**Kick-off memo: overhead crate manipulator**

Our depots sort and refill customers' Euro crates, and two people still lift each full one by hand. We need an air-balanced, hand-guided lifting manipulator with a crate gripper, running on overhead rails. One operator must handle a crate alone. Our own workshop will build 60 a year, and our technicians will install and repair them far from base.

**Load and duty**
- 50 kg including the crate, with its centre of gravity up to 100 mm off the middle; lifting speed 0.5 m/s.
- Up to 400 crates a day, indoors, in cardboard dust.
- A full crate must start moving sideways at 50 N or less. Allow for a 100 N push against any end of travel.

**Crate**
- 594 x 396 mm as moulded, up to a full 600 x 400; 213 high.
- Each long side has two hoisting slots, 46 wide and 20 high. Their roofs are 180 above the crate's bottom, their centres 258 from its middle. Behind a 2.5 mm rib, each roof has a pocket 4 mm deep.

**Reach**
- At least 1.1 x 1.1 m in plan, at any heading.
- Pick up and set down at any height from 150 to 800 mm over the floor.

**Site**
- Roof hangers lie on two lines 2,435 mm apart. The top of the runway will be 3,450 mm over the floor.
- The whole installation, with an empty crate, may weigh 150 kg.
- Dry air at 6 bar, up to 500 l/min. There is no electricity at the stations.

**Safety**
- A hanging crate must not be released, by mistake or by loss of air, and loss of air must not let it fall.
- Gripping and releasing take both hands (ISO 13851). Moving gaps must respect ISO 13854 for fingers.

The workshop is a small general metalworking shop. It has no moulding or casting, and two fitters must be able to assemble a unit.

---

## What the crate and the operator load

The moving lift gear and gripper come to about 30 kg (estimate). With 50 kg of crate, the lift holds 80 × 9.81 = 785 N.

Tilt matters more than weight:
- An off-centre crate gives 490 N × 0.1 m = 49 N m.
- With the gripper at its lowest, the handles are 2.7 m below the trolley. A 100 N push against an end stop adds 270 N m there, so the top of the mast must take about 320 N m.

## Choices that fix the layout

| Question | Chosen | Alternative | Why it loses |
|---|---|---|---|
| Bridge | two rails, 500 apart | one rail | 270 N m across a 45 mm track is 6 kN on the wheels; across 500 mm it is 540 N |
| Rail | aluminium | same section in steel | 9.4 m at 5.3 kg/m is 50 kg; steel would be about 145 kg, nearly the whole allowance |
| Lift | one cylinder with an outside guide | rope balancer | a rope can't resist 49 N m, so the crate tips |
| | | two-stage column | a second set of guides and a stroke-doubling drive to build and align |
| Grip | lips in the hoisting slots | friction pads | at a friction of 0.2 each side needs 490 / (2 × 0.2) = 1,225 N, and loses it with the air |

The single cylinder has a price: the fixed mast ends 1.65 m over the floor, at head height. Its lower end needs impact foam up to the control box, and that need is missed: the model has none. A plain sleeve won't go on. The coiled tubes hang 14 mm behind the barrel, the check valve stands 36 mm out on its left, the guide bar runs out of the top of its cover, and the rising yoke stops 28 mm under the mast. Before release we must work out the foam's pieces round all these, their thickness and fixing, and a way in to the check valve's manual exhaust and the cushion needle, and then try how softly they meet a head.

## Rails that forgive a roof

Wheels of 44 mm run inside an enclosed track, out of the dust, on sealed 6000 bearings. The track's roof is 1 mm above them and takes tipping. Guide rollers in the bottom slot take side forces. Each wheel plate floats on a sleeve between foam pads, 2 mm thick at the trolley and 6 mm at the bridge, so rails hung askew don't jam it.

At mid-span each bridge rail carries about 580 N. Count only two 3 mm walls, 105 high: I = 2 × 3 × 105³ / 12 = 579,000 mm⁴. Over 2,435 mm that gives 32 MPa and under 5 mm of sag. A 100 N push across the bridge with an off-centre crate adds about 670 N to one rail, which then sees about 69 MPa and sags 9 mm.

## Stroke, pressure and a straight guide

The gripper's corners reach 82 mm below the crate's rim, so it must rise that far to leave. A 700 stroke leaves 618 mm of set-down range, under the 650 needed. An 800 stroke leaves 718.

The cylinder is ISO 15552, 80 bore with a 25 rod. It lifts on its rod side, 4,536 mm², so 785 N needs 1.7 bar. A 63 bore would also lift the load, at 2.8 bar. The 80 works at lower pressure and has a wider bolt square, 72 mm.

A size 20 profile rail on a 40 x 15 backing bar runs through two fixed ball blocks 135 apart. At full stroke the rail still stands 15 mm above the upper block. If the bar alone took the push, 1.29 m below the lower block, and the off-centre crate, it would see 178 N m / 1,312 mm³ = 136 MPa. The steel rail, screwed on every 60 mm, takes much of that.

## Two swivels for every heading

One swivel with a stop leaves a dead angle, and without a stop it winds up the hoses. Two in series, ±168° at the trolley and ±170° at the gripper, cover every heading.

The upper spindle turns in tapered roller bearings set back to back. At about 50 mm spacing, 320 N m puts 6.4 kN on each, against static ratings above 40 kN. The 45 mm spindle sees 36 MPa. The lower pin is hollow for the gripper's tubes. At 22 mm outside and 10 inside, 59 N m from the off-centre crate and the push gives about 60 MPa.

## Jaws that can't leave a hanging crate

The gripper stands on the crate's rim while four lips enter the slots. On lifting, the crate sinks 13.5 mm and each lip hooks 3 mm behind the rib. After that the jaws are locked by shape, with air or without. If two lips take everything, each sees 245 N × 5.5 mm / 125 mm³ = 11 MPa.

Corner plates 604 apart take a full 600 crate. A 594 one can stand 5 mm off centre, and the lips have 8 mm each side in their slots.

| Axis | Needs | Has |
|---|---|---|
| Lift | 785 N, plus seal friction and air losses | 907 N at the 2 bar limit |
| Each jaw | sliding friction, and in front the drag of the operator's hands | 362 N at 6 bar, 32 bore |
| Bridge, trolley, swivels | operator's hand | rolling bearings |

## Air as power, logic and brake

Nothing is electric. Supply runs through a hose festoon to the trolley, round the hub, and into a control box on the cylinder. A volume booster copies the pressure of a reservoir of about 0.58 l, set in a rigid frame under the yoke. One thumb raises that pressure and the other lowers it, so any crate within the limit floats.

Four tubes follow the stroke in a coil and pass through the lower swivel. Both thumbs together work the jaws, but only while feelers find the gripper on both rims. A piloted check valve in the cylinder's port shuts the air in if the supply fails or the load falls too fast.

## Made 60 a year

| Family | Material | Process | What it asks |
|---|---|---|---|
| Rails | 6063-T6 | extruded, sawn, drilled | one section for runway and bridge |
| Wheel plates, lugs, brackets | S235 | laser, some bent | axle seats reamed in a jig |
| Trolley and jaw beams | S235 tube | sawn, welded | sleeves where M8 bolts cross a tube |
| Spindle, hub, swivel pin | S355 | turned | seats reached from two chuckings |
| Axles, swivel housing | 11SMnPb30 | turned | plain steps; the housing's stop track is milled |
| Wheels | acetal | turned | tread and seat in one chucking |
| Guide mount, yoke, centre block | 6061-T6 | sawn or milled | flat faces; the block's bush seats are reamed through from the front |
| Box, covers | DC01 | laser, folded | straight bends |
| Decks, tray | S235 | laser, bent | skirts short of moving beams |

Bought in standard sizes, for repair in the field: cylinders, bearings, profile rail, valves, fittings, hoses, buffers and handles. The lift cylinder isn't quite off the shelf: its rod thread is ordered short and its barrel is tapped for the guide, so the depots need a spare.

## Building and servicing it

Welded frames come first. The end carriages enter the runway, the bridge hangs on them, and the finished trolley runs in from the end. The lift axis is built on the bench, where the guide is set parallel to the rod, and four M10 screws hang it. The intermediate unit follows, then the gripper. Four screws, and four tubes to unplug, release the gripper for repair. Four more take off the control box's lid.

## Check against the brief

| Target | Verdict |
|---|---|
| 50 kg, 100 mm off centre | sections worked above stay below yield: guide bar 136 of 240 MPa, rail 69 of 170; weld fatigue to be worked out; proof load and sway at full stroke to be tested |
| 0.5 m/s | to be tested, once we've worked out whether the lift's spare 122 N covers seals and throttles, or the throttles must grow; the fall brake trips at an estimated 0.55 m/s, so fast lowering has little margin |
| 500 l/min | to be tested: the lift takes 4,536 mm² × 0.5 m/s × 2.7 bar absolute, about 370 l/min, and the valves' bleed comes on top |
| 50 N to start moving | to be tested |
| 400 crates a day, dust | wear to be tested |
| 594 to 600 mm crates | 604 x 402 between the jaws as drawn; welding tolerance against the 1 mm each side of a 400 wide crate to be worked out |
| 1.1 x 1.1 m | met: 1.24 x 1.21 m |
| 150 to 800 mm height | met: 104 to 822 mm; rail sag and the last 5 mm, in the rubber buffer, take about 10 mm off the top |
| Any heading | met: the swivels turn 336° + 340°, and 360° is enough |
| 150 kg | estimated 118 to 128 kg; to be weighed |
| No release while hanging | met by the hooks: no jaw can leave its slots until the crate is raised 3 mm |
| No fall on loss of air | to be tested |
| 100 N at any end of travel | spindle, swivel pin, rail and guide bar worked above; the mast's tube and welds and the stops of both swivels still to be worked out |
| Own workshop, two fitters | nothing we make is moulded or cast; the weights lifted overhead must be worked out |
| ISO 13851, ISO 13854 | 260 mm between buttons, deck skirts 25 mm short of the beams; the lift bumper shuts on the foot plate, 1.68 m over the floor, and the yoke's tube junction stops 6 mm under the guide cover; both need finger guards that aren't in the model yet; full assessment to be done |

Of the points still open, two weigh most: the mast at head height, until its foam is drawn and tried, and the small margin on the fall brake, until its restrictor and trip pressure are re-sized. The weak spot I accept is a gripper that must be aimed along the crate to within about 11 mm for a 594 one and 8 mm for a full 600.

design.py (build123d, millimetres) builds the pieces and their assembly, and ends with product, the parts list, where each made piece names the folder of its shop programs. Part 1 of 5:

FILE: design.py
"""Air-balanced lifting manipulator with a crate gripper, on a twin-rail bridge crane."""

import math
from dataclasses import dataclass

from build123d import *

# The machine hangs from the roof. Heights count from the underside of the crate, carried at bench height.

UP, DOWN, RIGHT, LEFT, BACK, FRONT = (0, 0, 1), (0, 0, -1), (1, 0, 0), (-1, 0, 0), (0, 1, 0), (0, -1, 0)
SIDES = (-1, 1)
LEAD = 0.5  # lead-in on bores, spigots and shaft ends
FINE = 1.5  # pitch of the large fine threads
PITCH = {4: 0.7, 5: 0.8, 6: 1, 8: 1.25, 10: 1.5, 12: 1.75}
CLEARANCE = {4: 4.5, 5: 5.5, 6: 6.6, 8: 9, 10: 11, 12: 13.5}
G38, G38_PITCH, G38_CORE = 16.66, 1.337, 15.25  # ISO 228 G3/8
G18, G18_PITCH, G18_CORE = 9.73, 0.907, 8.8  # ISO 228 G1/8


@dataclass
class Holes:
    """Like holes: their mouths, the way in, the drill and its depth at full diameter."""
    spots: list
    along: tuple
    d: float
    depth: float
    tap: float = 0
    pitch: float = 0
    tap_depth: float = 0
    sink: float = 0
    reamed: bool = False
    flat: bool = False


class Blend(float):
    """The radius of an inside corner on a turned piece."""


def clear(spots, along, size, wall):
    return Holes(spots, along, CLEARANCE[size], wall + 1)


def sunk(spots, along, size, wall):
    """Clearance holes with the seat of an ISO 10642 head."""
    return Holes(spots, along, CLEARANCE[size], wall + 1, sink=2.24 * size)


def tapped(spots, along, size, depth, pitch=0):
    pitch = pitch or PITCH[size]
    return Holes(spots, along, round(20 * (size - pitch) + 0.01) / 20, depth + 3 * pitch, size, pitch, depth)


def tapped_through(spots, along, size, wall, pitch=0):
    return tapped(spots, along, size, wall + 2 * (pitch or PITCH[size]), pitch)


def reamed(spots, along, d, depth):
    return Holes(spots, along, d, depth, sink=d + 2 * LEAD, reamed=True)


def four(x, y, z):
    return [(i * x, j * y, z) for i in SIDES for j in SIDES]


def polar(r, angle, z=0):
    return (r * math.cos(math.radians(angle)), r * math.sin(math.radians(angle)), z)


def ring_of_four(r, z):
    return [polar(r, 45 + 90 * k, z) for k in range(4)]


# ---- Crane rail: an enclosed track with a T-slot on top and one in each side
RAIL_W, RAIL_H, RAIL_CORNER = 64, 105, 0.6

# The track inside the rail
RAIL_SLOT = 20
TREAD = 7
TRACK_W = 45
TRACK_TOP = 52
RAIL_WEB = 4

# Panel, bands and flutes along its sides
PANEL_W, PANEL_LOW, PANEL_HIGH = 53, 20, 79
BAND_H = 10
FLUTE_W = 51
FLUTE_TOP = 17
RIB_W = 60

# T-slots
SIDE_SLOT = 8
SIDE_SLOT_Z = 92
SIDE_LIP = 3
SIDE_ROOM = 16
SIDE_FLOOR = 18
TOP_SLOT, TOP_LIP, TOP_ROOM = 11, 6, 26
SLOT_FLOOR = SIDE_SLOT_Z - SIDE_ROOM / 2

# Screw ports for the end caps
PORT_Y = 13
PORT_Z = 58
PORT_D = 5
PORT_BOSS = 11

# Bridge and runway
RAIL_CAP_T = 3
GAUGE = 500
BRIDGE_Z, BRIDGE_FROM, BRIDGE_L = 2460, -1467, 2700
RUNWAY_Z, RUNWAY_FROM, RUNWAY_L = 2605, -1570, 2000
RUNWAY_X = (-1335, 1100)

# End stops: a cross-bolted block with a rubber buffer. The trolley's right one keeps the festoon hose slack
BRIDGE_STOPS, RUNWAY_STOPS = (-1270, 730), (-1550, 410)
END_STOP_L = 24
END_STOP_W = TRACK_W - 1  # enters the narrowest track that the extruder may deliver
END_STOP_Z = 34
STOP_BOLT_D, STOP_BOLT_L, STOP_BOLT_THREAD_L = 10, 55, 13  # ISO 7379: the nut seats on the shoulder, and leaves the rail's walls unbent
STOP_BOLT_HOLE = STOP_BOLT_D + 0.2
BUFFER_D = 32
BUFFER_L = 40

# ---- Runners and end carriages inside the track

# Wheel, snapped over a 6000 bearing
WHEEL_D = 44
WHEEL_W = 12
WHEEL_SEAT = 25.91
WHEEL_BARB = 25.3
WHEEL_SEAT_L = 9
WHEEL_EYE = 20
AXLE_Z = TREAD + WHEEL_D / 2

# Axle, pressed into its plate up to the collar; the wheels run 2 clear of the track's walls
AXLE_D = 14
AXLE_PRESS = 0.05
AXLE_COLLAR_D, AXLE_COLLAR_L = 17, 3
AXLE_SHOULDER = 9.5
AXLE_END = 20
B6000 = (10, 26, 8)
JOURNAL_D = B6000[0] + 0.01  # m6
CLIP_GROOVE, CLIP_T, CLIP_D = 9.6, 1, 13.4  # DIN 471 - 10

# Plates that ride in the track
RUNNER_T = 8
RUNNER_L = 144
RUNNER_H = 30
WHEELBASE = 90
TAIL_W = 50
RUNNER_EYE, RUNNER_TAIL = 44, 62  # below the rail
CARRIAGE_EYE, CARRIAGE_TAIL = 18, 33
RUNNER_LOW = AXLE_Z - RUNNER_H / 2

# Side guide rollers, one at each end of a plate, run in the rail's slot
ROLLER_D = RAIL_SLOT - 1
ROLLER_W = 6
ROLLER_NECK = 8
ROLLER_STUD = 8
ROLLER_X = 62

# Each plate floats on a sleeve between two foam pads, and so follows a rail that hangs askew; as bore, outside, length
HANGER_FLOAT, BRIDGE_FLOAT = 2, 6
HANGER_SLEEVE, BRIDGE_SLEEVE = (12.5, 17, RUNNER_T + 2 * HANGER_FLOAT), (10.5, 16, RUNNER_T + 2 * BRIDGE_FLOAT)
HANGER_PAD, BRIDGE_PAD = (HANGER_SLEEVE[1], 24, HANGER_FLOAT), (BRIDGE_SLEEVE[1], 26, BRIDGE_FLOAT)
FLOAT_PLAY = 0.3

# Brackets from the end carriages to the bridge rails
BRACKET_T = 4
BRACKET_H = 37
BRACKET_FOOT = 44
BRACKET_HOLE = 28
BRACKET_EYE = RUNWAY_Z - CARRIAGE_EYE - BRIDGE_Z - RAIL_H
RUNNER_AXLES = [s * WHEELBASE / 2 for s in SIDES]
CARRIAGE_AXLES = [s * GAUGE / 2 + a for s in SIDES for a in RUNNER_AXLES]

RUNNER_ROLLERS = [s * ROLLER_X for s in SIDES]
CARRIAGE_ROLLERS = [s * (GAUGE / 2 + ROLLER_X) for s in SIDES]


def runner_holes(axles, rollers):
    return [reamed([(a, AXLE_Z, RUNNER_T) for a in axles], DOWN, AXLE_D, RUNNER_T + 2),
            tapped([(x, RUNNER_LOW, RUNNER_T / 2) for x in rollers], BACK, 5, ROLLER_STUD + 2)]


RUNNER_HOLES, CARRIAGE_HOLES = runner_holes(RUNNER_AXLES, RUNNER_ROLLERS), runner_holes(CARRIAGE_AXLES, CARRIAGE_ROLLERS)


def rail_holes(length, stops):
    return [tapped([(0, s * PORT_Y, PORT_Z) for s in SIDES], RIGHT, 6, 16),
            tapped([(length, s * PORT_Y, PORT_Z) for s in SIDES], LEFT, 6, 16),
            Holes([(x, -PANEL_W / 2, AXLE_Z) for x in stops], BACK, STOP_BOLT_HOLE, PANEL_W + 1)]


BRIDGE_HOLES = rail_holes(BRIDGE_L, [x - BRIDGE_FROM for x in BRIDGE_STOPS])
RUNWAY_HOLES = rail_holes(RUNWAY_L, [y - RUNWAY_FROM for y in RUNWAY_STOPS])

# ---- Hose festoon on the rear bridge rail

# Where the hose hangs
ANCHOR_X = -1404
CARRIER_X = -880
HOSE_DROP = 32
SADDLE_DROP = 42

# End clamp, downward from the rail
ANCHOR_FOOT = 14
ANCHOR_SCREW = -26
ANCHOR_ELBOW = 40
ANCHOR_COUPLING = 55
ANCHOR_END = 88

# ---- Trolley

# Frame of square tube
TROLLEY_Z = 2355
TUBE = 35
TUBE_WALL = 3
TUBE_R = 4.5
PLUG_T = 3
SLEEVE = (8.4, 12, TUBE - TUBE_WALL)  # carries a bolt's pull across the tube
SIDE_BAR_L, HANGER_X, CROSS_X = 604, 255, 90

# Hanger lugs
LUG_T, LUG_H, LUG_UNDER = 6, 84, 3
LUG_Y = GAUGE / 2 + HANGER_SLEEVE[2] / 2
BAR_Y = LUG_Y + LUG_T + TUBE / 2
LUG_EYE = BRIDGE_Z - RUNNER_EYE - TROLLEY_Z + LUG_UNDER
CROSS_L = 2 * BAR_Y - TUBE - 1

# Tie plates from the cross members to the side bars
TIE_T = 5
TIE_L = 280
TIE_SHORT = 225
TIE_W = 90
TIE_BOLTS = (-115, 0, 115)

# Filter regulator on a hanger
FILTER_SCREW = 14
FILTER_Y = 26
FILTER_DEEP = 40
FILTER_PORT = 12


def sleeved(xs, side):
    """M8 bolts across the square tube; their sleeves go in through the wall on that side of z."""
    return [Holes([(x, 0, side * TUBE / 2) for x in xs], (0, 0, -side), SLEEVE[1] + 0.2, TUBE_WALL + 1),
            clear([(x, 0, -side * TUBE / 2) for x in xs], (0, 0, side), 8, TUBE_WALL)]


SIDE_BAR_HOLES = sleeved(TIE_BOLTS, 1)
LUG_HOLES = [tapped_through([(s * FILTER_SCREW, FILTER_Y, LUG_T) for s in SIDES], DOWN, 5, LUG_T)]

# ---- Head swivel; heights from the hub's underside

# Plate between the cross members
HUB_PLATE_L, HUB_PLATE_W, HUB_PLATE_T = 200, 116, 10

# Hub housing
HUB_Z = 2336
HUB_D = 88
HUB_H = 77
HUB_FLANGE_D = 116
HUB_FLANGE_T = 10
HUB_RIM_D = 80
HUB_BOLT_R = 51
HUB_FLANGE_Z = TROLLEY_Z + TUBE + HUB_PLATE_T - HUB_Z

# Tapered roller bearings, back to back on a shoulder in the hub, as bore, outside, width; shim and nut likewise
T32909, T32909_CUP = (45, 68, 15), 12
T32008, T32008_CUP = (40, 68, 19), 14.5
SHIM = (40, 50, 1)  # chosen so that the bearings run without play
HUB_NUT = (40, 58, 11)
HUB_BORE = T32008[1] - 0.02  # M7 seats
HUB_SHOULDER_D, HUB_SHOULDER = 62, (20, 53)
LOWER_BEARING_Z = HUB_Z + HUB_SHOULDER[0] - T32909[2]
UPPER_BEARING_Z = HUB_Z + HUB_SHOULDER[1]

# Dust cap
HUB_CAP_D = 74
HUB_CAP_H = 14
HUB_CAP_SPIGOT = 4
HUB_CAP_WALL = 3

# A lug on the spindle ends the swing and saves the hose
STOP_LUG = (8, 10, 55)
STOP_LUG_ANGLE = 45
HEAD_SWING = 168

# It meets a dog under the hub, all that the mill leaves of a turned rim; the bearing seat keeps its whole wall
HUB_DOG_H = 8
HUB_DOG_BORE = 72
HUB_DOG_D = 86
HUB_DOG_TURN = STOP_LUG_ANGLE + 180
HUB_DOG_FLANK = 180 - HEAD_SWING

# Spindle
SPINDLE_Z = 2275
SPINDLE_D = 70
SPINDLE_BODY = 59

# Its spigot, the land that keeps the grease in, its shoulder and thread
SPINDLE_SPIGOT = 50
SPINDLE_ROOM = 40
SPINDLE_ROOM_L = 48
SPINDLE_LAND_D, SPINDLE_LAND_L = 67.2, 5
SPINDLE_STEP_D = 52
SPINDLE_BLEND = Blend(0.6)
SPINDLE_THREAD_L = 14

HUB_PLATE_HOLES = [tapped_through(ring_of_four(HUB_BOLT_R, HUB_PLATE_T), DOWN, 6, HUB_PLATE_T)]
HUB_HOLES = [clear(ring_of_four(HUB_BOLT_R, HUB_FLANGE_Z + HUB_FLANGE_T), DOWN, 6, HUB_FLANGE_T)]

# ---- Lift cylinder, bought: ISO 15552, bore 80, rod 25, stroke 800

BORE = 80
ROD_D = 25
STROKE = 800
LIFT_UP = 150

# Caps
CAP_W = 93
CAP_H = 32
TIE_SQUARE = 72
BOSS_D = 45
ROD_BOSS_L = 35
TOP_BOSS_L = 4
LOBE_R = (CAP_W - TIE_SQUARE) / 2
CYLINDER_Z, CYLINDER_L = 947, 128 + STROKE
CYLINDER_TOP = CYLINDER_Z + CYLINDER_L

# Profile barrel
BARREL_L = CYLINDER_L - 2 * CAP_H
BARREL_D = 89
BARREL_FILLET = 4
BARREL_LINE = 3
LAND_W = 40
SWITCH_SLOT, SWITCH_SLOT_DEEP, SWITCH_SLOT_Y = 4.5, 4, 14

# Pockets in the caps
POCKET_W = 20
POCKET_DEEP = 12
POCKET_H = 23
POCKET_R = 4.5

# Port, and the head of the captive cushion needle
AIR_PORT_Z = 18
NEEDLE_X = 17
NEEDLE_Z = 14
NEEDLE_D = 10
NEEDLE_L = 9
NEEDLE_SLOT = 1.5

# Piston, and the room in each cap
PISTON_H = 48
PISTON_THREAD, PISTON_THREAD_L = 16, 30
SPIGOT_L = 8
CHAMBER_D = 38
CHAMBER_Z = 8
TIE_DEEP = 17

# Rod end
ROD_THREAD, ROD_THREAD_L = 20, 23
ROD_FLATS, ROD_FLATS_L = 22, 10

PISTON_Z = CYLINDER_TOP - CAP_H - SPIGOT_L - PISTON_H - LIFT_UP
TIE_SPOTS = four(TIE_SQUARE / 2, TIE_SQUARE / 2, 0)


def cap_holes(side):
    """The tie screws' threads, the port, and the needle's seat on that side of y."""
    return [tapped(TIE_SPOTS, UP, 10, TIE_DEEP), Holes([(-CAP_W / 2, 0, AIR_PORT_Z)], RIGHT, G38_CORE, (CAP_W - CHAMBER_D) / 2 + 3, G38, G38_PITCH, 14),
            tapped([(NEEDLE_X, side * CAP_W / 2, NEEDLE_Z)], (0, -side, 0), NEEDLE_D, NEEDLE_L + 2, 1)]


# ---- Drop tube

# Square tube, turned on its corner
DROP = 60
DROP_WALL = 3
DROP_R = 5
DROP_L = 330
DROP_TURN = 45
DROP_PLATE_T = 5
DROP_Z = SPINDLE_Z - DROP_PLATE_T - DROP_L

# Foot flange and collar
FLANGE_D = 124
FLANGE_T = 14
FLANGE_EDGE = 3
COLLAR_D = 60
COLLAR_WALL = 5
COLLAR_RECESS = 2
COLLAR_Z = CYLINDER_TOP + FLANGE_T - COLLAR_RECESS
COLLAR_L = DROP_Z - DROP_PLATE_T - COLLAR_Z

# Union in the supply hose
UNION_AT, UNION_D, UNION_L = (-57, 2, 2090), 17, 46

FLANGE_HOLES = [clear(four(TIE_SQUARE / 2, TIE_SQUARE / 2, FLANGE_T), DOWN, 10, FLANGE_T)]

# ---- Yoke

# Plate and block
YOKE_TOP = 734
YOKE_L = 138
YOKE_W = 50
YOKE_H = 38
YOKE_PLATE_T = 12
WINDOW_L = 84
YOKE_FLOOR = 11
YOKE_SCREW_X = 58
YOKE_Z = YOKE_TOP - YOKE_PLATE_T - YOKE_H
ROD_L = PISTON_Z - YOKE_TOP

# Bumper and coiled tubes
BUMPER_AT, BUMPER_D = (-36, 8), 30
BUMPER_SQUEEZE = 5  # before the piston lands on the top cap
COIL_AT, COIL_R, COIL_TURNS = (50, 82), 18, 26

# Bracket for the lower end of the coil
COIL_BRACKET_T = 5
COIL_BRACKET_W = 16
COIL_BRACKET_X = 78
COIL_BRACKET_Y = (-18, 49)
COIL_BRACKET_H = 38
COIL_END_H = 28
COIL_SCREWS = [(COIL_BRACKET_X, s * 10) for s in SIDES]

# ---- Guide: a size 20 profile rail moves through two fixed ball blocks

# Profile rail, Rexroth R1605 size 20
GUIDE_W = 20
GUIDE_H = 20.55
GUIDE_SEAT = 13.2
GUIDE_L = 1100
GUIDE_PITCH = 60
GUIDE_FIRST = 40
GUIDE_BUILD = 30

# Ball blocks, Rexroth R1622 size 20
BLOCK_W = 44
BLOCK_L = 77.3
BLOCK_H = 25.35
BLOCK_HOLES = (32, 36)
BLOCK_Z = (48, 183)

# Plate that holds the blocks on the barrel
MOUNT_T = 10
MOUNT_W = 100
MOUNT_H = 227
MOUNT_SCREWS = (90, 215)
MOUNT_FOOT_Y = 20
MOUNT_SEAT_D, MOUNT_SEAT = 10, 5.5  # the blocks' screws have play, and are tightened with the rail in the blocks
MOUNT_X = CAP_W / 2 + MOUNT_T / 2
GUIDE_X = CAP_W / 2 + MOUNT_T + GUIDE_BUILD

# Backing bar
BAR_W = 40
BAR_T = 15
BAR_L = 1110
BAR_SCREW_Y = 11
BAR_SCREW_HOLE = 10  # lets the guide be set parallel to the rod, with the lift at the top

# Foot plate under the cylinder
FOOT_T, FOOT_FROM, FOOT_TO = 10, -52, 60

# Cover
COVER_FROM = 45
COVER_TO = 120
COVER_Z = 913
COVER_H = 261
SHEET_T = 1.5
COVER_SCREWS = (165, 196)
COVER_HEIGHTS = [CYLINDER_Z + z for z in (-FOOT_T / 2, *COVER_SCREWS)]

BUMPER_H = CYLINDER_Z - FOOT_T - YOKE_TOP - LIFT_UP + BUMPER_SQUEEZE
GUIDE_SPOTS = [GUIDE_FIRST + k * GUIDE_PITCH for k in range((GUIDE_L - 2 * GUIDE_FIRST) // GUIDE_PITCH + 1)]
BLOCK_SPOTS = [(x, z + y) for z in BLOCK_Z for x, y, _ in four(BLOCK_HOLES[0] / 2, BLOCK_HOLES[1] / 2, 0)]
LOBE_SPOTS = [(s * TIE_SQUARE / 2, z) for z in MOUNT_SCREWS for s in SIDES]

BARREL_HOLES = [tapped([(CAP_W / 2, y, z - CAP_H) for y, z in LOBE_SPOTS], LEFT, 5, 8)]  # tapped to order
MOUNT_SEATS = Holes([(x, y, 0) for x, y in BLOCK_SPOTS], UP, MOUNT_SEAT_D, MOUNT_SEAT, flat=True)
MOUNT_HOLES = [clear([(x, y, 0) for x, y in BLOCK_SPOTS + LOBE_SPOTS], UP, 5, MOUNT_T),
               tapped([(s * MOUNT_FOOT_Y, 0, MOUNT_T / 2) for s in SIDES], BACK, 5, 12),
               *[tapped([(s * MOUNT_W / 2, y, MOUNT_T / 2) for y in COVER_SCREWS], (-s, 0, 0), 4, 10) for s in SIDES]]
FOOT_HOLES = [sunk(TIE_SPOTS, UP, 10, FOOT_T), clear([(MOUNT_X, s * MOUNT_FOOT_Y, 0) for s in SIDES], UP, 5, FOOT_T),
              *[tapped([(MOUNT_X, s * MOUNT_W / 2, FOOT_T / 2)], (0, -s, 0), 4, 10) for s in SIDES]]
BAR_HOLES = [tapped_through([(0, y, 0) for y in GUIDE_SPOTS], UP, 5, BAR_T), tapped([(s * BAR_SCREW_Y, 0, BAR_T / 2) for s in SIDES], BACK, 8, 20)]
YOKE_PLATE_HOLES = [tapped_through([(0, 0, YOKE_PLATE_T)], DOWN, ROD_THREAD, YOKE_PLATE_T, FINE),
                    clear([(s * YOKE_SCREW_X, 0, YOKE_PLATE_T) for s in SIDES], DOWN, 8, YOKE_PLATE_T),
                    tapped_through([(*BUMPER_AT, YOKE_PLATE_T)], DOWN, 8, YOKE_PLATE_T),
                    Holes([(GUIDE_X + BAR_T / 2, s * BAR_SCREW_Y, 0) for s in SIDES], UP, BAR_SCREW_HOLE, YOKE_PLATE_T + 1),
                    tapped_through([(x, y, 0) for x, y in COIL_SCREWS], UP, 5, YOKE_PLATE_T)]
YOKE_BLOCK_HOLES = [tapped([(s * YOKE_SCREW_X, 0, YOKE_H) for s in SIDES], DOWN, 8, 20), Holes([(0, 0, YOKE_FLOOR)], DOWN, 16.2, YOKE_FLOOR + 1)]
COIL_BRACKET_HOLES = [tapped_through([(COIL_BRACKET_X, COIL_BRACKET_Y[1], COIL_END_H)], FRONT, 5, COIL_BRACKET_T)]


# Pad between box and barrel
PAD_T, PAD_W, PAD_EAR = 8, 96, 22

# Box and lid
BOX_Z = 1393
BOX_W = 140
BOX_H = 286
BOX_DEEP = 85
GASKET_T = 2
LID_DEEP = 12
CORNER_GAP = 0.3
BOX = Plane((-CAP_W / 2 - PAD_T, 0, BOX_Z), x_dir=FRONT, z_dir=LEFT)

# Straps round the barrel; their screws take 1 N m
STRAP_L = 160
STRAP_W = 36
STRAP_T = 5
STRAP_ELBOW = 74
BOX_SCREWS = four(55, 122, 0)

# Valve plate
VALVE_PLATE_T, STANDOFF_L = 6, 90
VALVE_Z = SHEET_T + VALVE_PLATE_T

# Limit valve and pilot regulator
REGULATOR = 40
REGULATOR_STEM = 61
REGULATOR_SCREWS = [(-14, -13), (14, -13)]
REGULATOR_PORTS = {"supply": (-9, 8), "out": (9, 8)}
LIMIT_PORTS = dict(zip(("pilot", "pilot on"), REGULATOR_PORTS.values()))
REGULATORS_AT = [(28, 102), (-36, -33)]  # limit valve, pilot regulator

# Volume booster
BOOSTER = 60
BOOSTER_H = 44
BOOSTER_DOME = 30
BOOSTER_AT = (38.5, 54)
BOOSTER_SCREWS = [(-22, -16), (18, 16)]
BOOSTER_PORTS = {"gauge": (20, -14)}

# Gauge on the booster, for setting both knobs with the lid off
GAUGE_AT, GAUGE_D, GAUGE_H = (-20, 14), 23, 20

# Manifold
MANIFOLD, MANIFOLD_AT, MANIFOLD_SCREWS = (52, 24, 45), (-34, 98), [(-22, 0), (22, 0)]
MANIFOLD_PORTS = {"gripper": (-12, -6), "supply sensor": (0, -6), "empty": (12, -6)}

# Logic valves and their push-in fittings; "on" is a second fitting on the same port
VALVE, VALVE_SCREWS = (19, 50, 25), [(0, -20), (0, 20)]
VALVES_AT = [(x, -86) for x in (39, 13, -13, -39)]  # selector, load sensor, brake valve, supply sensor
FITTING_SPOTS = [(x, y) for y in (-12, -4, 4, 12) for x in (-5, 5)]
SELECTOR_PORTS = dict(zip(("grip", "reservoir", "grip on", "empty", "out"), FITTING_SPOTS))
LOAD_SENSOR_PORTS = dict(zip(("cylinder", "supply", "out", "hose"), FITTING_SPOTS))
BRAKE_PORTS = dict(zip(("supply", "out", "trip"), FITTING_SPOTS))
SUPPLY_SENSOR_PORTS = dict(zip(("run", "out", "supply"), FITTING_SPOTS))
STUB_D, STUB_L = 7.5, 7

# Grommets
GROMMET_HOLE = 15
GROMMET_BORE = 12
GROMMET_D = 18
GROMMET_LIP = 2

# Where the hoses leave the box
OUTLET_Z = VALVE_Z + BOOSTER / 2
PILOT_EXITS = [(-38, 52), (-10, 52)]  # to the coil, to the check valve
BOX_PLUG, PLUG_HOLE, PLUG_D = (133, 14), 7, 11

# Knob, jammed on its stem by a thin nut
KNOB_D, KNOB_H, KNOB_FOOT = 36, 20, 10

# Tube junctions: four separate passages on a square
JUNCTION, JUNCTION_L, JUNCTION_PITCH = 26, 18, 12
COLLET_D, COLLET_L = 10, 3
JUNCTION_PORTS = dict(zip(("run", "pilot", "grip", "supply"), [(x, JUNCTION / 2 + z) for x, z, _ in four(JUNCTION_PITCH / 2, JUNCTION_PITCH / 2, 0)]))

# Fittings of the lift hose
COUPLING_L = 75
ELBOW_OUT = 66
ELBOW_DOWN = 62
CHECK_OUT = 24
CHECK_UP = 45
CHECK_LEAN = 18
RESTRICTOR_D, CHECK_SENSE = 6, 7  # the restrictor holds any fall to 1 m/s; the sense port lies on its cylinder side
FERRULE_L = 44


def spread(centres, spots):
    return [(x + u, y + v) for x, y in centres for u, v in spots]


VALVE_SPOTS = {"regulator": spread(REGULATORS_AT, REGULATOR_SCREWS), "booster": spread([BOOSTER_AT], BOOSTER_SCREWS),
               "manifold": spread([MANIFOLD_AT], MANIFOLD_SCREWS), "valve": spread(VALVES_AT, VALVE_SCREWS)}
VALVE_PLATE_HOLES = [tapped_through([(x, y, VALVE_PLATE_T) for spots in VALVE_SPOTS.values() for x, y in spots], DOWN, 4, VALVE_PLATE_T)]
STRAP_HOLES = [tapped_through([(STRAP_ELBOW, 0, STRAP_T)], DOWN, 5, STRAP_T)]

# ---- Intermediate unit: a rigid frame that carries the lift's pilot reservoir

# Frame
UNIT_Z = 538
SPACER_OFFSET = 88
SPACER_D = 26
SPACER_L = 112
SPACER_SEAT = 5  # the necks stand on their whole face, and are welded all round
SEAT_W = 25
PLATE_R, PLATE_TIP_R, PLATE_T = 72, 15, 10

# Four spring pins at each end keep a spacer from turning
FRAME_PIN_D = 5
FRAME_PIN_L = 14
FRAME_PIN_R = 9
FRAME_PIN_OUT = 5.5
FRAME_PINS = [polar(FRAME_PIN_R, 90 * k)[:2] for k in range(4)]

# Hanger stud
STUD_THREAD = 16
NECK_D = 24
NECK_SPIGOT_D, NECK_SPIGOT_L, NECK_PLAY = 16, 18, 0.1
STUD_NECK_L = 22
STUD_CONE_L = 13
STUD_COLLAR_D = 36
STUD_UP = 26
STUD_FLATS = 32
STUD_FLATS_L = 12
STUD_Z = UNIT_Z + SPACER_OFFSET + SPACER_SEAT

# Can
CAN_D = 104
CAN_L = 110
CAN_BORE = 78
CAN_END = 8
CAN_BOLT_R = 47
CAN_PORTS = (28, 60)

# Dome
DOME_D = 92
DOME_BASE = 18
DOME_NOSE_D = 62
DOME_L = 44
DOME_BORE = 50
DOME_END = 6
DOME_BOLT_R = 38
ELBOW_RISE, ELBOW_REACH = 12, 15  # push-in elbows on the back of the can
FACE_SEAL_STEP, FACE_SEAL_DEEP = 3, 1.6  # O-rings of 2 mm cord

# Ribbed tube
RIB_D = 30
RIB_ROOT = 24
RIB_PITCH = 8
RIB_GAP = 4
RIB_COUNT = 13
RIB_SPIGOT = 20
RIB_BORE = 12
RIB_GROOVE_D, RIB_GROOVE_W = 17.6, 2  # O-ring 17.5 x 1.5

# Shroud behind the frame
SHROUD_R = 70
SHROUD_OVER = 7
SHROUD_NOTCH = (30, 16)
SHROUD_SCREW_X = 26
SHROUD_HOLE = 45
SHROUD_ANGLE = math.degrees(math.asin((SHROUD_R - SPACER_D / 2) / SPACER_OFFSET))
SHROUD_LEG = SPACER_OFFSET * math.cos(math.radians(SHROUD_ANGLE))
SHROUD_WAY = (0, *polar(1, SHROUD_ANGLE)[:2])

SPACER_HOLES = [Holes([(0, 0, SPACER_SEAT)], DOWN, NECK_SPIGOT_D, SPACER_SEAT + SPACER_D / 2 + 1),
                *[tapped([(s * SPACER_L / 2, 0, 0)], (-s, 0, 0), 8, 16) for s in SIDES],
                *[Holes([(s * SPACER_L / 2, y, z) for y, z in FRAME_PINS], (-s, 0, 0), FRAME_PIN_D, FRAME_PIN_L - FRAME_PIN_OUT) for s in SIDES],
                tapped([(s * SHROUD_SCREW_X, *polar(SPACER_D / 2, SHROUD_ANGLE)[:2]) for s in SIDES], tuple(-v for v in SHROUD_WAY), 4, 10)]
CAN_HOLES = [tapped(ring_of_four(CAN_BOLT_R, 0), UP, 5, 14),
             Holes([(0, CAN_D / 2, z) for z in CAN_PORTS], FRONT, G18_CORE, (CAN_D - CAN_BORE) / 2 + 5, G18, G18_PITCH, (CAN_D - CAN_BORE) / 2 + 2)]
DOME_HOLES = [tapped(ring_of_four(DOME_BOLT_R, 0), UP, 5, 12)]


def plate_holes(bolt_r):
    return [sunk([(0, s * SPACER_OFFSET, PLATE_T) for s in SIDES], DOWN, 8, PLATE_T), reamed([(0, 0, 0)], UP, RIB_SPIGOT, PLATE_T + 2),
            clear(ring_of_four(bolt_r, 0), UP, 5, PLATE_T), Holes([(x, y + s * SPACER_OFFSET, 0) for s in SIDES for x, y in FRAME_PINS], UP, FRAME_PIN_D, FRAME_PIN_OUT + 0.5)]


# ---- Gripper swivel; the housing's heights count from its top face
PIN_Z = UNIT_Z - SPACER_OFFSET - SPACER_SEAT

# Pin
PIN_NECK_L = 24
PIN_BLEND = Blend(2)
PIN_DISC_D = 57
PIN_DISC_T = 9
PIN_PLAY = 0.3
PIN_D = 20
PIN_BORE = 10
PIN_THREAD_L = 11
SWIVEL_Z = PIN_Z - PIN_NECK_L - PIN_DISC_T - PIN_PLAY

# Housing
SWIVEL_D = 55
SWIVEL_NECK = 56
SWIVEL_COLLAR_D = 66
SWIVEL_COLLAR_L = 21
SWIVEL_THREAD = 48
SWIVEL_L = 104

# Seal, needle bearing, spacer, needle and ball bearing, and nut, as bore, outside, width; the nut clamps the inner rings
DUST_SEAL = (26, 34, 4)
NKI22, NKI22_RACE = (22, 34, 16), 26
PIN_SPACER = (22, 26, 3)
NKIA5904, NKIA5904_RACE = (20, 37, 23), 25
SWIVEL_NUT = (20, 32, 10)
SEAT_PRESS = 0.02  # M7 seats
SWIVEL_WEB_D, SWIVEL_ROOM = 31, 38
SWIVEL_WEB = DUST_SEAL[2] + NKI22[2]
SWIVEL_SHOULDER = SWIVEL_WEB + PIN_SPACER[2]
SWIVEL_NUT_Z = SWIVEL_Z - SWIVEL_SHOULDER - NKIA5904[2]

# A pin in an arc slot ends the swing
TRACK_R = 22.5
TRACK_SLOT = 5.5
TRACK_DEEP = 5.5
DOG_D = 5
DOG_L = 14
DOG_PRESS = 0.015  # the reamer is so much under size
GRIPPER_SWING = 170
TRACK_ANGLE = GRIPPER_SWING - math.degrees((TRACK_SLOT - DOG_D) / 2 / TRACK_R)

# Elbow where the tubes come out
OUTLET_DOWN = 67
OUTLET_THREAD = 12
OUTLET_BORE = 9
OUTLET_REACH = 20
OUTLET_BEND = 14
OUTLET_END = 24

# Lock ring
LOCK_RING_D, LOCK_RING_H, LOCK_SCREW_ANGLE = 72, 13, -25

# Fluted base
BASE_D = 60
BASE_H = 28
BASE_FLOOR = 10
BASE_BOLT_R = 16
BASE_BORE = 12  # two tubes pass straight down through a nylon bush
FLUTES = 12
FLUTE_D = 8
FLUTE_DEEP = 1.5
FLUTE_R = (BASE_D + FLUTE_D) / 2 - FLUTE_DEEP

PIN_HOLES = [reamed([(TRACK_R, 0, -PIN_NECK_L - PIN_DISC_T)], UP, DOG_D - DOG_PRESS, PIN_DISC_T + 2)]
SWIVEL_HOLES = [tapped_through([(-SWIVEL_COLLAR_D / 2, 0, -OUTLET_DOWN)], RIGHT, OUTLET_THREAD, (SWIVEL_COLLAR_D - SWIVEL_ROOM) / 2 + 1.5, FINE)]
LOCK_RING_HOLES = [tapped_through([polar(LOCK_RING_D / 2, LOCK_SCREW_ANGLE, LOCK_RING_H / 2)], polar(-1, LOCK_SCREW_ANGLE), 6, (LOCK_RING_D - SWIVEL_THREAD) / 2)]
BASE_HOLES = [tapped_through(ring_of_four(BASE_BOLT_R, 0), UP, 6, BASE_FLOOR)]

# ---- Crate

# Outside
CRATE_L = 594
CRATE_W = 396
CRATE_H = 213
CRATE_R = 18

# Rim, posts and recessed fields
CRATE_RIM = 17
CRATE_BAND = 35
CRATE_SILL = 15
CRATE_POST = 64
CRATE_RECESS = 14
CRATE_WAVE = 14
CRATE_NOTCH_L, CRATE_NOTCH_Z = 120, (2, 12)

# Hoisting slots in the corner posts, each with a pocket behind a rib in its roof
HOIST_X = 258
HOIST_L = 46
HOIST_TOP = 180
HOIST_H = 20
HOIST_RIB, HOIST_POCKET = 2.5, 4

# ---- Gripper; the centre block's heights count from its underside

# Jaws
JAW_Z, JAW_STROKE = 250, 25

# Centre block
CENTRE_Z = 226
CENTRE_L = 184
CENTRE_W = 146
CENTRE_H = 61
LEDGE_Y = 59
LEDGE_H = 50

# Its lightening window and tube channels
CENTRE_ROOM = (168, 88)
CENTRE_ROOM_R = 11
CHANNEL_X = 39
CHANNEL_W = 30
CHANNEL_H = 36
AXIS_H = JAW_Z - CENTRE_Z

# Guide rods and bushes
FRONT_ROD_X = 50
REAR_ROD_X = 72
JAW_ROD_D = 16
JAW_ROD_L = 290
JAW_BUSH = (16, 18, 25)

# Compact cylinders, bore 32: elbows in the flush ports on one side, a pneumatic end switch on the other
CLAMP = 45
CLAMP_L = 58
CLAMP_BORE = 32
CLAMP_ROD = 16
CLAMP_OUT = 7
CLAMP_HOLES = 34
CLAMP_PORTS = (22, 48)
CLAMP_SEAT_D, CLAMP_SEAT = 9, 7
CLAMP_ELBOW_X, CLAMP_ELBOW_D, CLAMP_ELBOW_H = 33, 10, 10
SWITCH, SWITCH_Z, SWITCH_PORTS = (16, 12, 32), 26, (22, 34)
CLAMP_WALL, CLAMP_PISTON = 10, 12
ROD_WASHER = (8.4, 21, 4)  # DIN 7349

# Top plate
TOP_L = 194
TOP_W = 128
TOP_T = 6
TOP_R = 10
TOP_SCREWS = (72, 52)
TOP_NOTCH_X, TOP_NOTCH_DEEP = (-36, 20), 20
TOP_PINS = [(-61, -52), (10, 52)]  # so that it goes on one way only
TOP_Z = CENTRE_Z + CENTRE_H

# Where the two tubes from the swivel's elbow plug in
CONNECTOR_AT, CONNECTOR_D, CONNECTOR_L, CONNECTOR_H = (-4, -52), 10, 18, 14
BULKHEAD_AT, BULKHEAD_D, BULKHEAD_UP, BULKHEAD_DOWN = (-33, -83), 8, 9, 7

# Stop valve on the centre block's left side
STOP_VALVE, STOP_Y, STOP_H = (38, 40, 28), 20, 4
STOP_SCREWS, STOP_PORTS = [(-14, 22), (14, 22)], [(-6, 6), (6, 6)]
MUSHROOM_D, MUSHROOM_H = 32, 18

# Guard tray
TRAY_W = 150
TRAY_Y = (-172, 165)
TRAY_T = 4
TRAY_SCREWS = (59.5, 60)
TRAY_WINDOW, TRAY_WINDOW_Y = (110, 40), -15
TRAY_JUNCTION_Y = 22

# Its tongue dips inside the crate's rear rim: if the handles are held still, it is the front jaw that leaves the crate
TONGUE_W, TONGUE_L, TONGUE_ANGLE = 40, 14, 120

# Seat valves on the tray, front left and rear right: a feeler on each long rim switches within 7 of the rests, so a crate may stand 1 degree out of level
SEAT_VALVE, SEAT_AT = (16, 40, 12), (66, 115)
SEAT_SCREWS, SEAT_PORTS = [(0, -14), (0, 14)], (6, 14)
FEELER_PIVOT = (SEAT_VALVE[0] / 2 + 2, -15, SEAT_VALVE[2] / 2)
FEELER_W, FEELER_T, FEELER_HUB, FEELER_KNEE, FEELER_L, FEELER_SWING = 8, 0.8, 8, 70, 92, 7

# Decks over the jaw cylinders; the skirts end 25 short of the beams (ISO 13854), and the rear deck covers its beam's stroke
DECK_W = 168
DECK_T = 2
DECK_SKIRT = 36
DECK_SCREW = (60, 66.5)
DECK_GAP = 0.5
DECK_Z = CENTRE_Z + LEDGE_H + DECK_T
FRONT_DECK_TO = 141
REAR_DECK_TO = 204
FINGER_ROOM = 25

# Finger guard: it slides under the front deck and covers the gap that the beam opens
GUARD_W, GUARD_L, GUARD_H, GUARD_T, GUARD_PLAY = 156, 30, 14, 2, 1

# Thumb valves behind the front beam, under the handles: 260 between the buttons (ISO 13851)
BUTTON_X, BUTTON_D = 140, 20
THUMB_VALVE, THUMB_Z = (32, 32, 20), 235
THUMB_SCREW, THUMB_SCREW_H = 11, 7
THUMB_PORT, THUMB_PORT_H = 5, 15
GUARD_RING = (27, 31, 7)

# Logic box
LOGIC = (160, 80, 75)
LOGIC_Y = 124
LOGIC_SEAM = 32
LOGIC_WALL = 3
LOGIC_FLOOR = 6
LOGIC_R = 8

# Its tube ways, screws and valves
LOGIC_SLOT = (16, 50)
LOGIC_SLOT_AT = (38, -11)
SLOT_SETBACK = 3  # the deck's cut edge lies so far behind the plastic floor's, which holds the tubes clear of it
LOGIC_SCREWS = (66, -29)
LOGIC_EXIT_X, LOGIC_EXIT_D = -38, 9
LOGIC_VALVES = [(-61, 6), (-20, 0), (0, 0), (20, 0), (61, 6)]  # distributor, trim valve, jaw valve, toggle valve, two-hand valve
DISTRIBUTOR_PORTS = dict(zip(("run", "left", "run on", "right", "switch", "toggle"), FITTING_SPOTS))
TRIM_PORTS = dict(zip(("grip", "down", "grip on", "up", "pilot"), FITTING_SPOTS))
JAW_VALVE_PORTS = dict(zip(("rear open", "front open", "rear shut", "front shut", "go", "hold", "go on"), FITTING_SPOTS))
TOGGLE_PORTS = dict(zip(("supply", "hold", "pulse"), FITTING_SPOTS))
TWO_HAND_PORTS = dict(zip(("left", "right", "left on", "right on", "out"), FITTING_SPOTS))
LOGIC_PORT_H, LOGIC_SILENCER_Y, LOGIC_PLUG_Y = 17, 4, 26

# Jaw plates, and their place beside the crate
JAW_T, JAW_Y = 4, CRATE_W / 2 + 3

# Corner plates of the front jaw: 604 between them at the rests, for a full 600 x 400 crate; they lean out below and lead it in
CORNER_X = 302
CORNER_LEAN = 4
CORNER_R = 14
CORNER_FRONT = 70
CORNER_SIDE = 86
CORNER_TOP_SIDE = 64
CORNER_Z = 145
CORNER_H = 123
CORNER_KNEE = 55
BEAM_Y = CENTRE_W / 2 + CLAMP_L + CLAMP_OUT + ROD_WASHER[2] + TUBE / 2
WEB_X, WEB_H, WEB_L = 241, 25, JAW_Y - BEAM_Y - TUBE / 2

# Handles
HANDLE_X = 174
HANDLE_CENTRES = 150
HANDLE_L = 179
HANDLE_W = 28
HANDLE_H = 50
HANDLE_SEAT = 10

# Pads that stand on the rim when the gripper is seated; a hanging crate is SEAT_DROP lower
REST_X = 278
REST_L = 38
REST_W = 44
REST_H = 6
REST_SCREW = 9
REST_Z = JAW_Z - TUBE / 2 - REST_H
SEAT_DROP = REST_Z - CRATE_H
FRONT_BEAM_END = CORNER_X - (JAW_Z - REST_Z) * math.tan(math.radians(CORNER_LEAN))

# Rear jaw; its gussets are the rear rests
REAR_BEAM_L = 546
REAR_BEAM_W = 25
REAR_BEAM_H = 40
REAR_BEAM_Z = 228
GUSSET_FOOT = 72
GUSSET_TOP = 42
TAB_W = 38
TAB_H = 100

# Crate sensing valve on the rear jaw: its plunger stands out 12, switches after 2, and is drawn pressed by 9
SENSOR = (32, 18, 54)
SENSOR_X = -110
SENSOR_Z = 238
SENSOR_TOP = 12
SENSOR_SCREW = 10
SENSOR_PLUNGER_Z = -36
SENSOR_PORT = 5

# Lips that enter the hoisting slots 10 under their roof. Each hooks behind the rib, so no jaw can leave a hanging crate
LIP_L = 30
LIP_H = 5
LIP_OUT = 15
HOOK_L, HOOK_H = 5.5, 3

# Rod extension, and the holes for screws and key in the beams
EXTENSION_L = JAW_Y - REAR_BEAM_W - CENTRE_W / 2 - CLAMP_L - CLAMP_OUT
ACCESS_D = 14
CLAMP_SPOTS = [(x, z) for x, z, _ in four(CLAMP_HOLES / 2, CLAMP_HOLES / 2, 0)]
HANDLE_SPOTS = [s * HANDLE_X + k * HANDLE_CENTRES / 2 for s in SIDES for k in SIDES]
REST_SPOTS = [s * REST_X + k * REST_SCREW for s in SIDES for k in SIDES]
ROD_XS = (-REAR_ROD_X, -FRONT_ROD_X, FRONT_ROD_X, REAR_ROD_X)

CENTRE_HOLES = {"top": tapped(four(*TOP_SCREWS, CENTRE_H), DOWN, 6, 16), "ledge": tapped(four(*DECK_SCREW, LEDGE_H), DOWN, 5, 10),
                "tray": tapped(four(*TRAY_SCREWS, 0), UP, 5, 10),
                "bush": reamed([(x, -CENTRE_W / 2, AXIS_H) for x in ROD_XS], BACK, JAW_BUSH[1], CENTRE_W + 2),
                "front": tapped([(x, -CENTRE_W / 2, AXIS_H + z) for x, z in CLAMP_SPOTS], BACK, 5, 11),
                "rear": tapped([(x, CENTRE_W / 2, AXIS_H + z) for x, z in CLAMP_SPOTS], FRONT, 5, 11),
                "connector": tapped([(*CONNECTOR_AT, CENTRE_H)], DOWN, 5, 7),
                "pin": Holes([(x, y, CENTRE_H) for x, y in TOP_PINS], DOWN, FRAME_PIN_D, FRAME_PIN_L - FRAME_PIN_OUT),
                "stop screw": tapped_through([(-CENTRE_L / 2, STOP_Y + y, STOP_H + z) for y, z in STOP_SCREWS], RIGHT, 4, (CENTRE_L - CENTRE_ROOM[0]) / 2),
                "stop port": Holes([(-CENTRE_L / 2, STOP_Y + y, STOP_H + z) for y, z in STOP_PORTS], RIGHT, STUB_D + 1, (CENTRE_L - CENTRE_ROOM[0]) / 2 + 1)}
TOP_HOLES = [sunk(four(*TOP_SCREWS, TOP_T), DOWN, 6, TOP_T), Holes([(x, y, TOP_T) for x, y in TOP_PINS], DOWN, FRAME_PIN_D + 0.2, TOP_T + 1)]
SEAT_SPOTS = spread([(s * SEAT_AT[0], s * SEAT_AT[1]) for s in SIDES], SEAT_SCREWS)
TRAY_HOLES = [tapped_through([(-x, y, 0) for x, y in SEAT_SPOTS], UP, 4, TRAY_T), tapped_through([(0, TRAY_JUNCTION_Y, 0)], UP, 5, TRAY_T)]
FRONT_DECK_HOLES = [Holes([(BULKHEAD_AT[0], -BULKHEAD_AT[1], 0)], UP, BULKHEAD_D + 0.5, DECK_T + 1)]
REAR_DECK_HOLES = [clear([(s * LOGIC_SCREWS[0], LOGIC_Y + LOGIC_SCREWS[1], 0) for s in SIDES], UP, 4, DECK_T)]
JAW_ROD_HOLES = [tapped([(0, 0, 0)], UP, 8, 21)]
REST_HOLES = [tapped_through([(s * REST_SCREW, 0, REST_H) for s in SIDES], DOWN, 5, REST_H)]


def beam_holes(width, rod_x, z):
    """The guide rods pass the inner wall (+y) and bear on the outer one; the piston rod bears on the inner wall."""
    return [Holes([(s * rod_x, width / 2, z) for s in SIDES], FRONT, JAW_ROD_D + 0.2, TUBE_WALL + 1),
            clear([(s * rod_x, -width / 2, z) for s in SIDES], BACK, 8, TUBE_WALL),
            clear([(0, width / 2, z)], FRONT, 8, TUBE_WALL), Holes([(0, -width / 2, z)], BACK, ACCESS_D, TUBE_WALL + 1)]


THUMB_SPOTS = [(s * BUTTON_X + k * THUMB_SCREW, TUBE / 2, THUMB_Z + THUMB_SCREW_H - JAW_Z) for s in SIDES for k in SIDES]
FRONT_BEAM_HOLES = [*beam_holes(TUBE, FRONT_ROD_X, 0), *sleeved(HANDLE_SPOTS, -1), clear([(x, 0, TUBE / 2) for x in REST_SPOTS], DOWN, 5, TUBE),
                    tapped_through(THUMB_SPOTS, FRONT, 4, TUBE_WALL)]
REAR_BEAM_HOLES = [*beam_holes(REAR_BEAM_W, REAR_ROD_X, JAW_Z - REAR_BEAM_Z - REAR_BEAM_H / 2),
                   clear([(s * SENSOR_SCREW - SENSOR_X, REAR_BEAM_W / 2, SENSOR_Z - REAR_BEAM_Z - REAR_BEAM_H / 2) for s in SIDES], FRONT, 4, REAR_BEAM_W)]


# ================================================================ sketches and features

def at(point, way=UP, x_dir=None):
    """A place whose z points along way."""
    return Plane(point, x_dir=x_dir, z_dir=way).location


def half_section(*corners):
    """The half section of a turned piece, from corners (diameter, z), (diameter, z, chamfer) or (diameter, z, Blend)."""
    spots, points = [Vector(c[0] / 2, c[1]) for c in corners], []
    blends = {k: c[2] for k, c in enumerate(corners) if isinstance(c[-1], Blend)}
    for k, corner in enumerate(corners):
        near = (spots[k - 1], spots[(k + 1) % len(spots)])
        points += [spots[k] + (n - spots[k]).normalized() * corner[2] for n in near] if len(corner) > 2 and k not in blends else [spots[k]]
    with BuildSketch(Plane.XZ) as section:
        with BuildLine():
            Polyline(*points, close=True)
        make_face()
        for k, radius in blends.items():
            fillet(section.vertices().sort_by_distance(spots[k])[0], radius)
    return section.sketch


def ring_section(bore, outside, low, high, edge=0):
    corners = [(bore, low), (outside, low), (outside, high), (bore, high)]
    return half_section(*[(*c, edge) if edge else c for c in corners])


def outline(points, plane=Plane.XY):
    """A face through corners (x, y) or (x, y, radius)."""
    with BuildSketch(plane) as shape:
        with BuildLine():
            Polyline(*[p[:2] for p in points], close=True)
        make_face()
        for p in points:
            if len(p) > 2:
                fillet(shape.vertices().sort_by_distance(p[:2])[0], p[2])
    return shape.sketch


def mirrored(half):
    """A whole outline from its right half."""
    return [*half, *[(-p[0], *p[1:]) for p in reversed(half)]]

def angle_section(plane, t, r, along, up):
    """Sheet bent square: the outer corner lies at the origin, one leg runs along -x and one up."""
    with BuildSketch(plane) as section:
        with BuildLine():
            Polyline((0, r + t), (0, up), (-t, up), (-t, r + t))
            RadiusArc((-t, r + t), (-r - t, t), r)
            Polyline((-r - t, t), (-along, t), (-along, 0), (-r - t, 0))
            RadiusArc((-r - t, 0), (0, r + t), -r - t)
        make_face()
    return section.sketch


def tube_section(plane, w, h, wall=TUBE_WALL, r=TUBE_R):
    with BuildSketch(plane) as section:
        RectangleRounded(w, h, r)
        RectangleRounded(w - 2 * wall, h - 2 * wall, r - wall, mode=Mode.SUBTRACT)
    return section.sketch


def drill(*patterns):
    """Cuts hole patterns into the piece that is being built."""
    for h in patterns:
        point = 0 if h.flat else h.d / 2 / math.tan(math.radians(59))
        mouth = max(h.tap, h.d)
        wall = [(h.sink, -0.5), (h.sink, 0), (mouth, (h.sink - mouth) / 2)] if h.sink else [(mouth, -0.5)]
        thread = [(h.tap, h.tap_depth), (h.d, h.tap_depth)] if h.tap else []
        tool = Solid.revolve(half_section((0, -0.5), *wall, *thread, (h.d, h.depth), (0, h.depth + point)).face(), 360, Axis.Z)
        with Locations(*[at(spot, h.along) for spot in h.spots]):
            add(tool, mode=Mode.SUBTRACT)


def peg(point, way, d, length, mode=Mode.ADD):
    """A round boss, or a plain bore, that starts at point."""
    with Locations(at(point, way)):
        Cylinder(d / 2, length, align=(Align.CENTER, Align.CENTER, Align.MIN), mode=mode)


def hexagon(point, way, flats, length, mode=Mode.ADD):
    with BuildSketch(Plane(point, z_dir=way)) as section:
        RegularPolygon(flats / 2, 6, major_radius=False)
    extrude(section.sketch, length, mode=mode)


def block(x, y, z, mode=Mode.ADD):
    """A box between the limits x, y and z."""
    with Locations((sum(x) / 2, sum(y) / 2, sum(z) / 2)):
        Box(abs(x[1] - x[0]), abs(y[1] - y[0]), abs(z[1] - z[0]), mode=mode)


def about(size, middle=0):
    return (middle - size / 2, middle + size / 2)


def threaded_end(d, shoulder, length, way, pitch=FINE):
    """Corners from a shoulder over the relief to the end of a thread that points along way."""
    root, relief = d - 1.5 * pitch, shoulder + way * 2 * pitch
    return [(root, shoulder), (root, relief), (d, relief), (d, shoulder + way * length, pitch * 2 / 3)]


def spanner_flats(flats, low, high):
    for s in SIDES:
        block((s * flats / 2, s * flats), about(2 * flats), (low, high), Mode.SUBTRACT)


# ================================================================ rails and runners

def rail_section():
    w, slot_low, slot_high = RAIL_W / 2, SIDE_SLOT_Z - SIDE_SLOT / 2, SIDE_SLOT_Z + SIDE_SLOT / 2
    lip, room_top = w - SIDE_LIP, SLOT_FLOOR + SIDE_ROOM
    half = [(TRACK_W / 2, TRACK_TOP), (TRACK_W / 2, TREAD), (RAIL_SLOT / 2, TREAD), (RAIL_SLOT / 2, 0), (w, 0), (w, BAND_H),
            (FLUTE_W / 2, BAND_H), (FLUTE_W / 2, FLUTE_TOP), (RIB_W / 2, FLUTE_TOP), (RIB_W / 2, PANEL_LOW), (PANEL_W / 2, PANEL_LOW),
            (PANEL_W / 2, PANEL_HIGH), (w, PANEL_HIGH), (w, slot_low), (lip, slot_low), (lip, SLOT_FLOOR), (SIDE_FLOOR, SLOT_FLOOR),
            (SIDE_FLOOR, room_top), (lip, room_top), (lip, slot_high), (w, slot_high), (w, RAIL_H), (TOP_SLOT / 2, RAIL_H),
            (TOP_SLOT / 2, RAIL_H - TOP_LIP), (TOP_ROOM / 2, RAIL_H - TOP_LIP), (TOP_ROOM / 2, SLOT_FLOOR)]
    with BuildSketch(Plane.YZ) as section:
        add(outline(mirrored(half)))
        with Locations((0, (TRACK_TOP + SLOT_FLOOR) / 2)):
            Rectangle(TRACK_W, SLOT_FLOOR - TRACK_TOP - 2 * RAIL_WEB, mode=Mode.SUBTRACT)
        fillet(section.vertices(), RAIL_CORNER)
        with Locations(*[(s * PORT_Y, PORT_Z) for s in SIDES]):
            Circle(PORT_BOSS / 2)
            Circle(PORT_D / 2, mode=Mode.SUBTRACT)
    return section.sketch


def rail(length, holes):
    with BuildPart() as part:
        extrude(rail_section(), length, dir=RIGHT)
        drill(*holes)
    return part.part


def make_runway_rail():
    return rail(RUNWAY_L, RUNWAY_HOLES)


def make_bridge_rail():
    return rail(BRIDGE_L, BRIDGE_HOLES)


def make_rail_cap():
    with BuildPart() as part:
        with BuildSketch():
            RectangleRounded(RAIL_W, RAIL_H, 2, align=(Align.CENTER, Align.MIN))
            with Locations(*[(s * PORT_Y, PORT_Z) for s in SIDES]):
                Circle(CLEARANCE[6] / 2, mode=Mode.SUBTRACT)
        extrude(amount=RAIL_CAP_T)
    return part.part


def runner(length, tails, tail, eye, sleeve, holes):
    """A plate that rides in the track on its axles and hangs a tail through the slot."""
    low, high = RUNNER_LOW, RUNNER_LOW + RUNNER_H
    under = [p for x in tails for p in ((x - TAIL_W / 2, low, 12), (x - TAIL_W / 2, -tail, 12), (x + TAIL_W / 2, -tail, 12), (x + TAIL_W / 2, low, 12))]
    with BuildPart() as part:
        with BuildSketch():
            add(outline([(-length / 2, low, 6), *under, (length / 2, low, 6), (length / 2, high, 6), (-length / 2, high, 6)]))
            with Locations(*[(x, -eye) for x in tails]):
                Circle((sleeve[1] + FLOAT_PLAY) / 2, mode=Mode.SUBTRACT)
        extrude(amount=RUNNER_T)
        drill(*holes)
    return part.part


def make_runner_plate():
    return runner(RUNNER_L, [0], RUNNER_TAIL, RUNNER_EYE, HANGER_SLEEVE, RUNNER_HOLES)


def make_end_carriage():
    """One plate for both bridge rails, so that it keeps their gauge."""
    return runner(GAUGE + RUNNER_L, [s * GAUGE / 2 for s in SIDES], CARRIAGE_TAIL, CARRIAGE_EYE, BRIDGE_SLEEVE, CARRIAGE_HOLES)


def make_axle():
    clip = AXLE_SHOULDER + B6000[2]
    half = [(AXLE_D + AXLE_PRESS, AXLE_SHOULDER, LEAD), (JOURNAL_D, AXLE_SHOULDER), (JOURNAL_D, clip), (CLIP_GROOVE, clip),
            (CLIP_GROOVE, clip + CLIP_T + 0.1), (JOURNAL_D, clip + CLIP_T + 0.1), (JOURNAL_D, AXLE_END, LEAD), (0, AXLE_END)]
    with BuildPart() as part:
        revolve(half_section(*half, *[(c[0], -c[1], *c[2:]) for c in reversed(half)]), Axis.Z)
        peg((0, 0, RUNNER_T / 2), UP, AXLE_COLLAR_D, AXLE_COLLAR_L)
    return part.part


def make_wheel():
    """The barb keeps it on its bearing when warmth or creep has eased the fit."""
    barb = WHEEL_SEAT_L - B6000[2]
    with BuildPart() as part:
        revolve(half_section((WHEEL_BARB, 0, LEAD), (WHEEL_D, 0, 1), (WHEEL_D, WHEEL_W, 1), (WHEEL_EYE, WHEEL_W),
                             (WHEEL_EYE, WHEEL_SEAT_L), (WHEEL_SEAT, WHEEL_SEAT_L), (WHEEL_SEAT, barb), (WHEEL_BARB, barb)), Axis.Z)
    return part.part


def make_bridge_bracket():
    with BuildPart() as part:
        extrude(angle_section(Plane.XZ, BRACKET_T, BRACKET_T, BRACKET_FOOT, BRACKET_H), TAIL_W / 2, both=True)
        peg((-BRACKET_HOLE, 0, 0), UP, CLEARANCE[8], BRACKET_T, Mode.SUBTRACT)
        peg((0, 0, BRACKET_EYE), LEFT, CLEARANCE[10], BRACKET_T, Mode.SUBTRACT)
    return part.part


# ================================================================ trolley and head swivel

def square_tube(length, w=TUBE, h=TUBE, holes=()):
    with BuildPart() as part:
        extrude(tube_section(Plane.YZ, w, h), length / 2, both=True)
        drill(*holes)
    return part.part


def make_side_bar():
    return square_tube(SIDE_BAR_L, holes=SIDE_BAR_HOLES)


def make_cross_member():
    return square_tube(CROSS_L)


def make_hanger_lug():
    with BuildPart() as part:
        with BuildSketch():
            add(outline(mirrored([(TAIL_W / 2, 0, 4), (TAIL_W / 2, LUG_H, 12)])))
            with Locations((0, LUG_EYE)):
                Circle(CLEARANCE[12] / 2, mode=Mode.SUBTRACT)
        extrude(amount=LUG_T)
        drill(*LUG_HOLES)
    return part.part


def make_tie_plate():
    with BuildPart() as part:
        with BuildSketch():
            add(outline(mirrored([(TIE_SHORT / 2, TUBE / 2 - TIE_W, 5), (TIE_L / 2, -TUBE / 2, 5), (TIE_L / 2, TUBE / 2, 3)])))
            with Locations(*[(x, 0) for x in TIE_BOLTS]):
                Circle(CLEARANCE[8] / 2, mode=Mode.SUBTRACT)
        extrude(amount=TIE_T)
    return part.part


def make_hub_plate():
    with BuildPart() as part:
        with BuildSketch():
            RectangleRounded(HUB_PLATE_L, HUB_PLATE_W, 5)
            Circle(HUB_D / 2 + 0.3, mode=Mode.SUBTRACT)
        extrude(amount=HUB_PLATE_T)
        drill(*HUB_PLATE_HOLES)
    return part.part


def hub_section():
    flange_top, (low, high) = HUB_FLANGE_Z + HUB_FLANGE_T, HUB_SHOULDER
    return half_section((HUB_BORE, 0, 1), (HUB_DOG_BORE, 0), (HUB_DOG_BORE, -HUB_DOG_H, LEAD), (HUB_DOG_D, -HUB_DOG_H, LEAD), (HUB_DOG_D, 0), (HUB_D, 1),
                        (HUB_D, HUB_FLANGE_Z), (HUB_FLANGE_D, HUB_FLANGE_Z, 1), (HUB_FLANGE_D, flange_top, 1), (HUB_RIM_D, flange_top), (HUB_RIM_D, HUB_H, LEAD),
                        (HUB_BORE, HUB_H, 1), (HUB_BORE, high), (HUB_SHOULDER_D, high), (HUB_SHOULDER_D, low), (HUB_BORE, low))


def dog_flank(side, out, gap=0):
    """A point on a flank of the hub's dog, or gap off it. The lug's side lies flat on that flank at the end of the swing."""
    return Vector(out, side * (gap - STOP_LUG[1] / 2)).rotate(Axis.Z, HUB_DOG_TURN + side * HUB_DOG_FLANK)
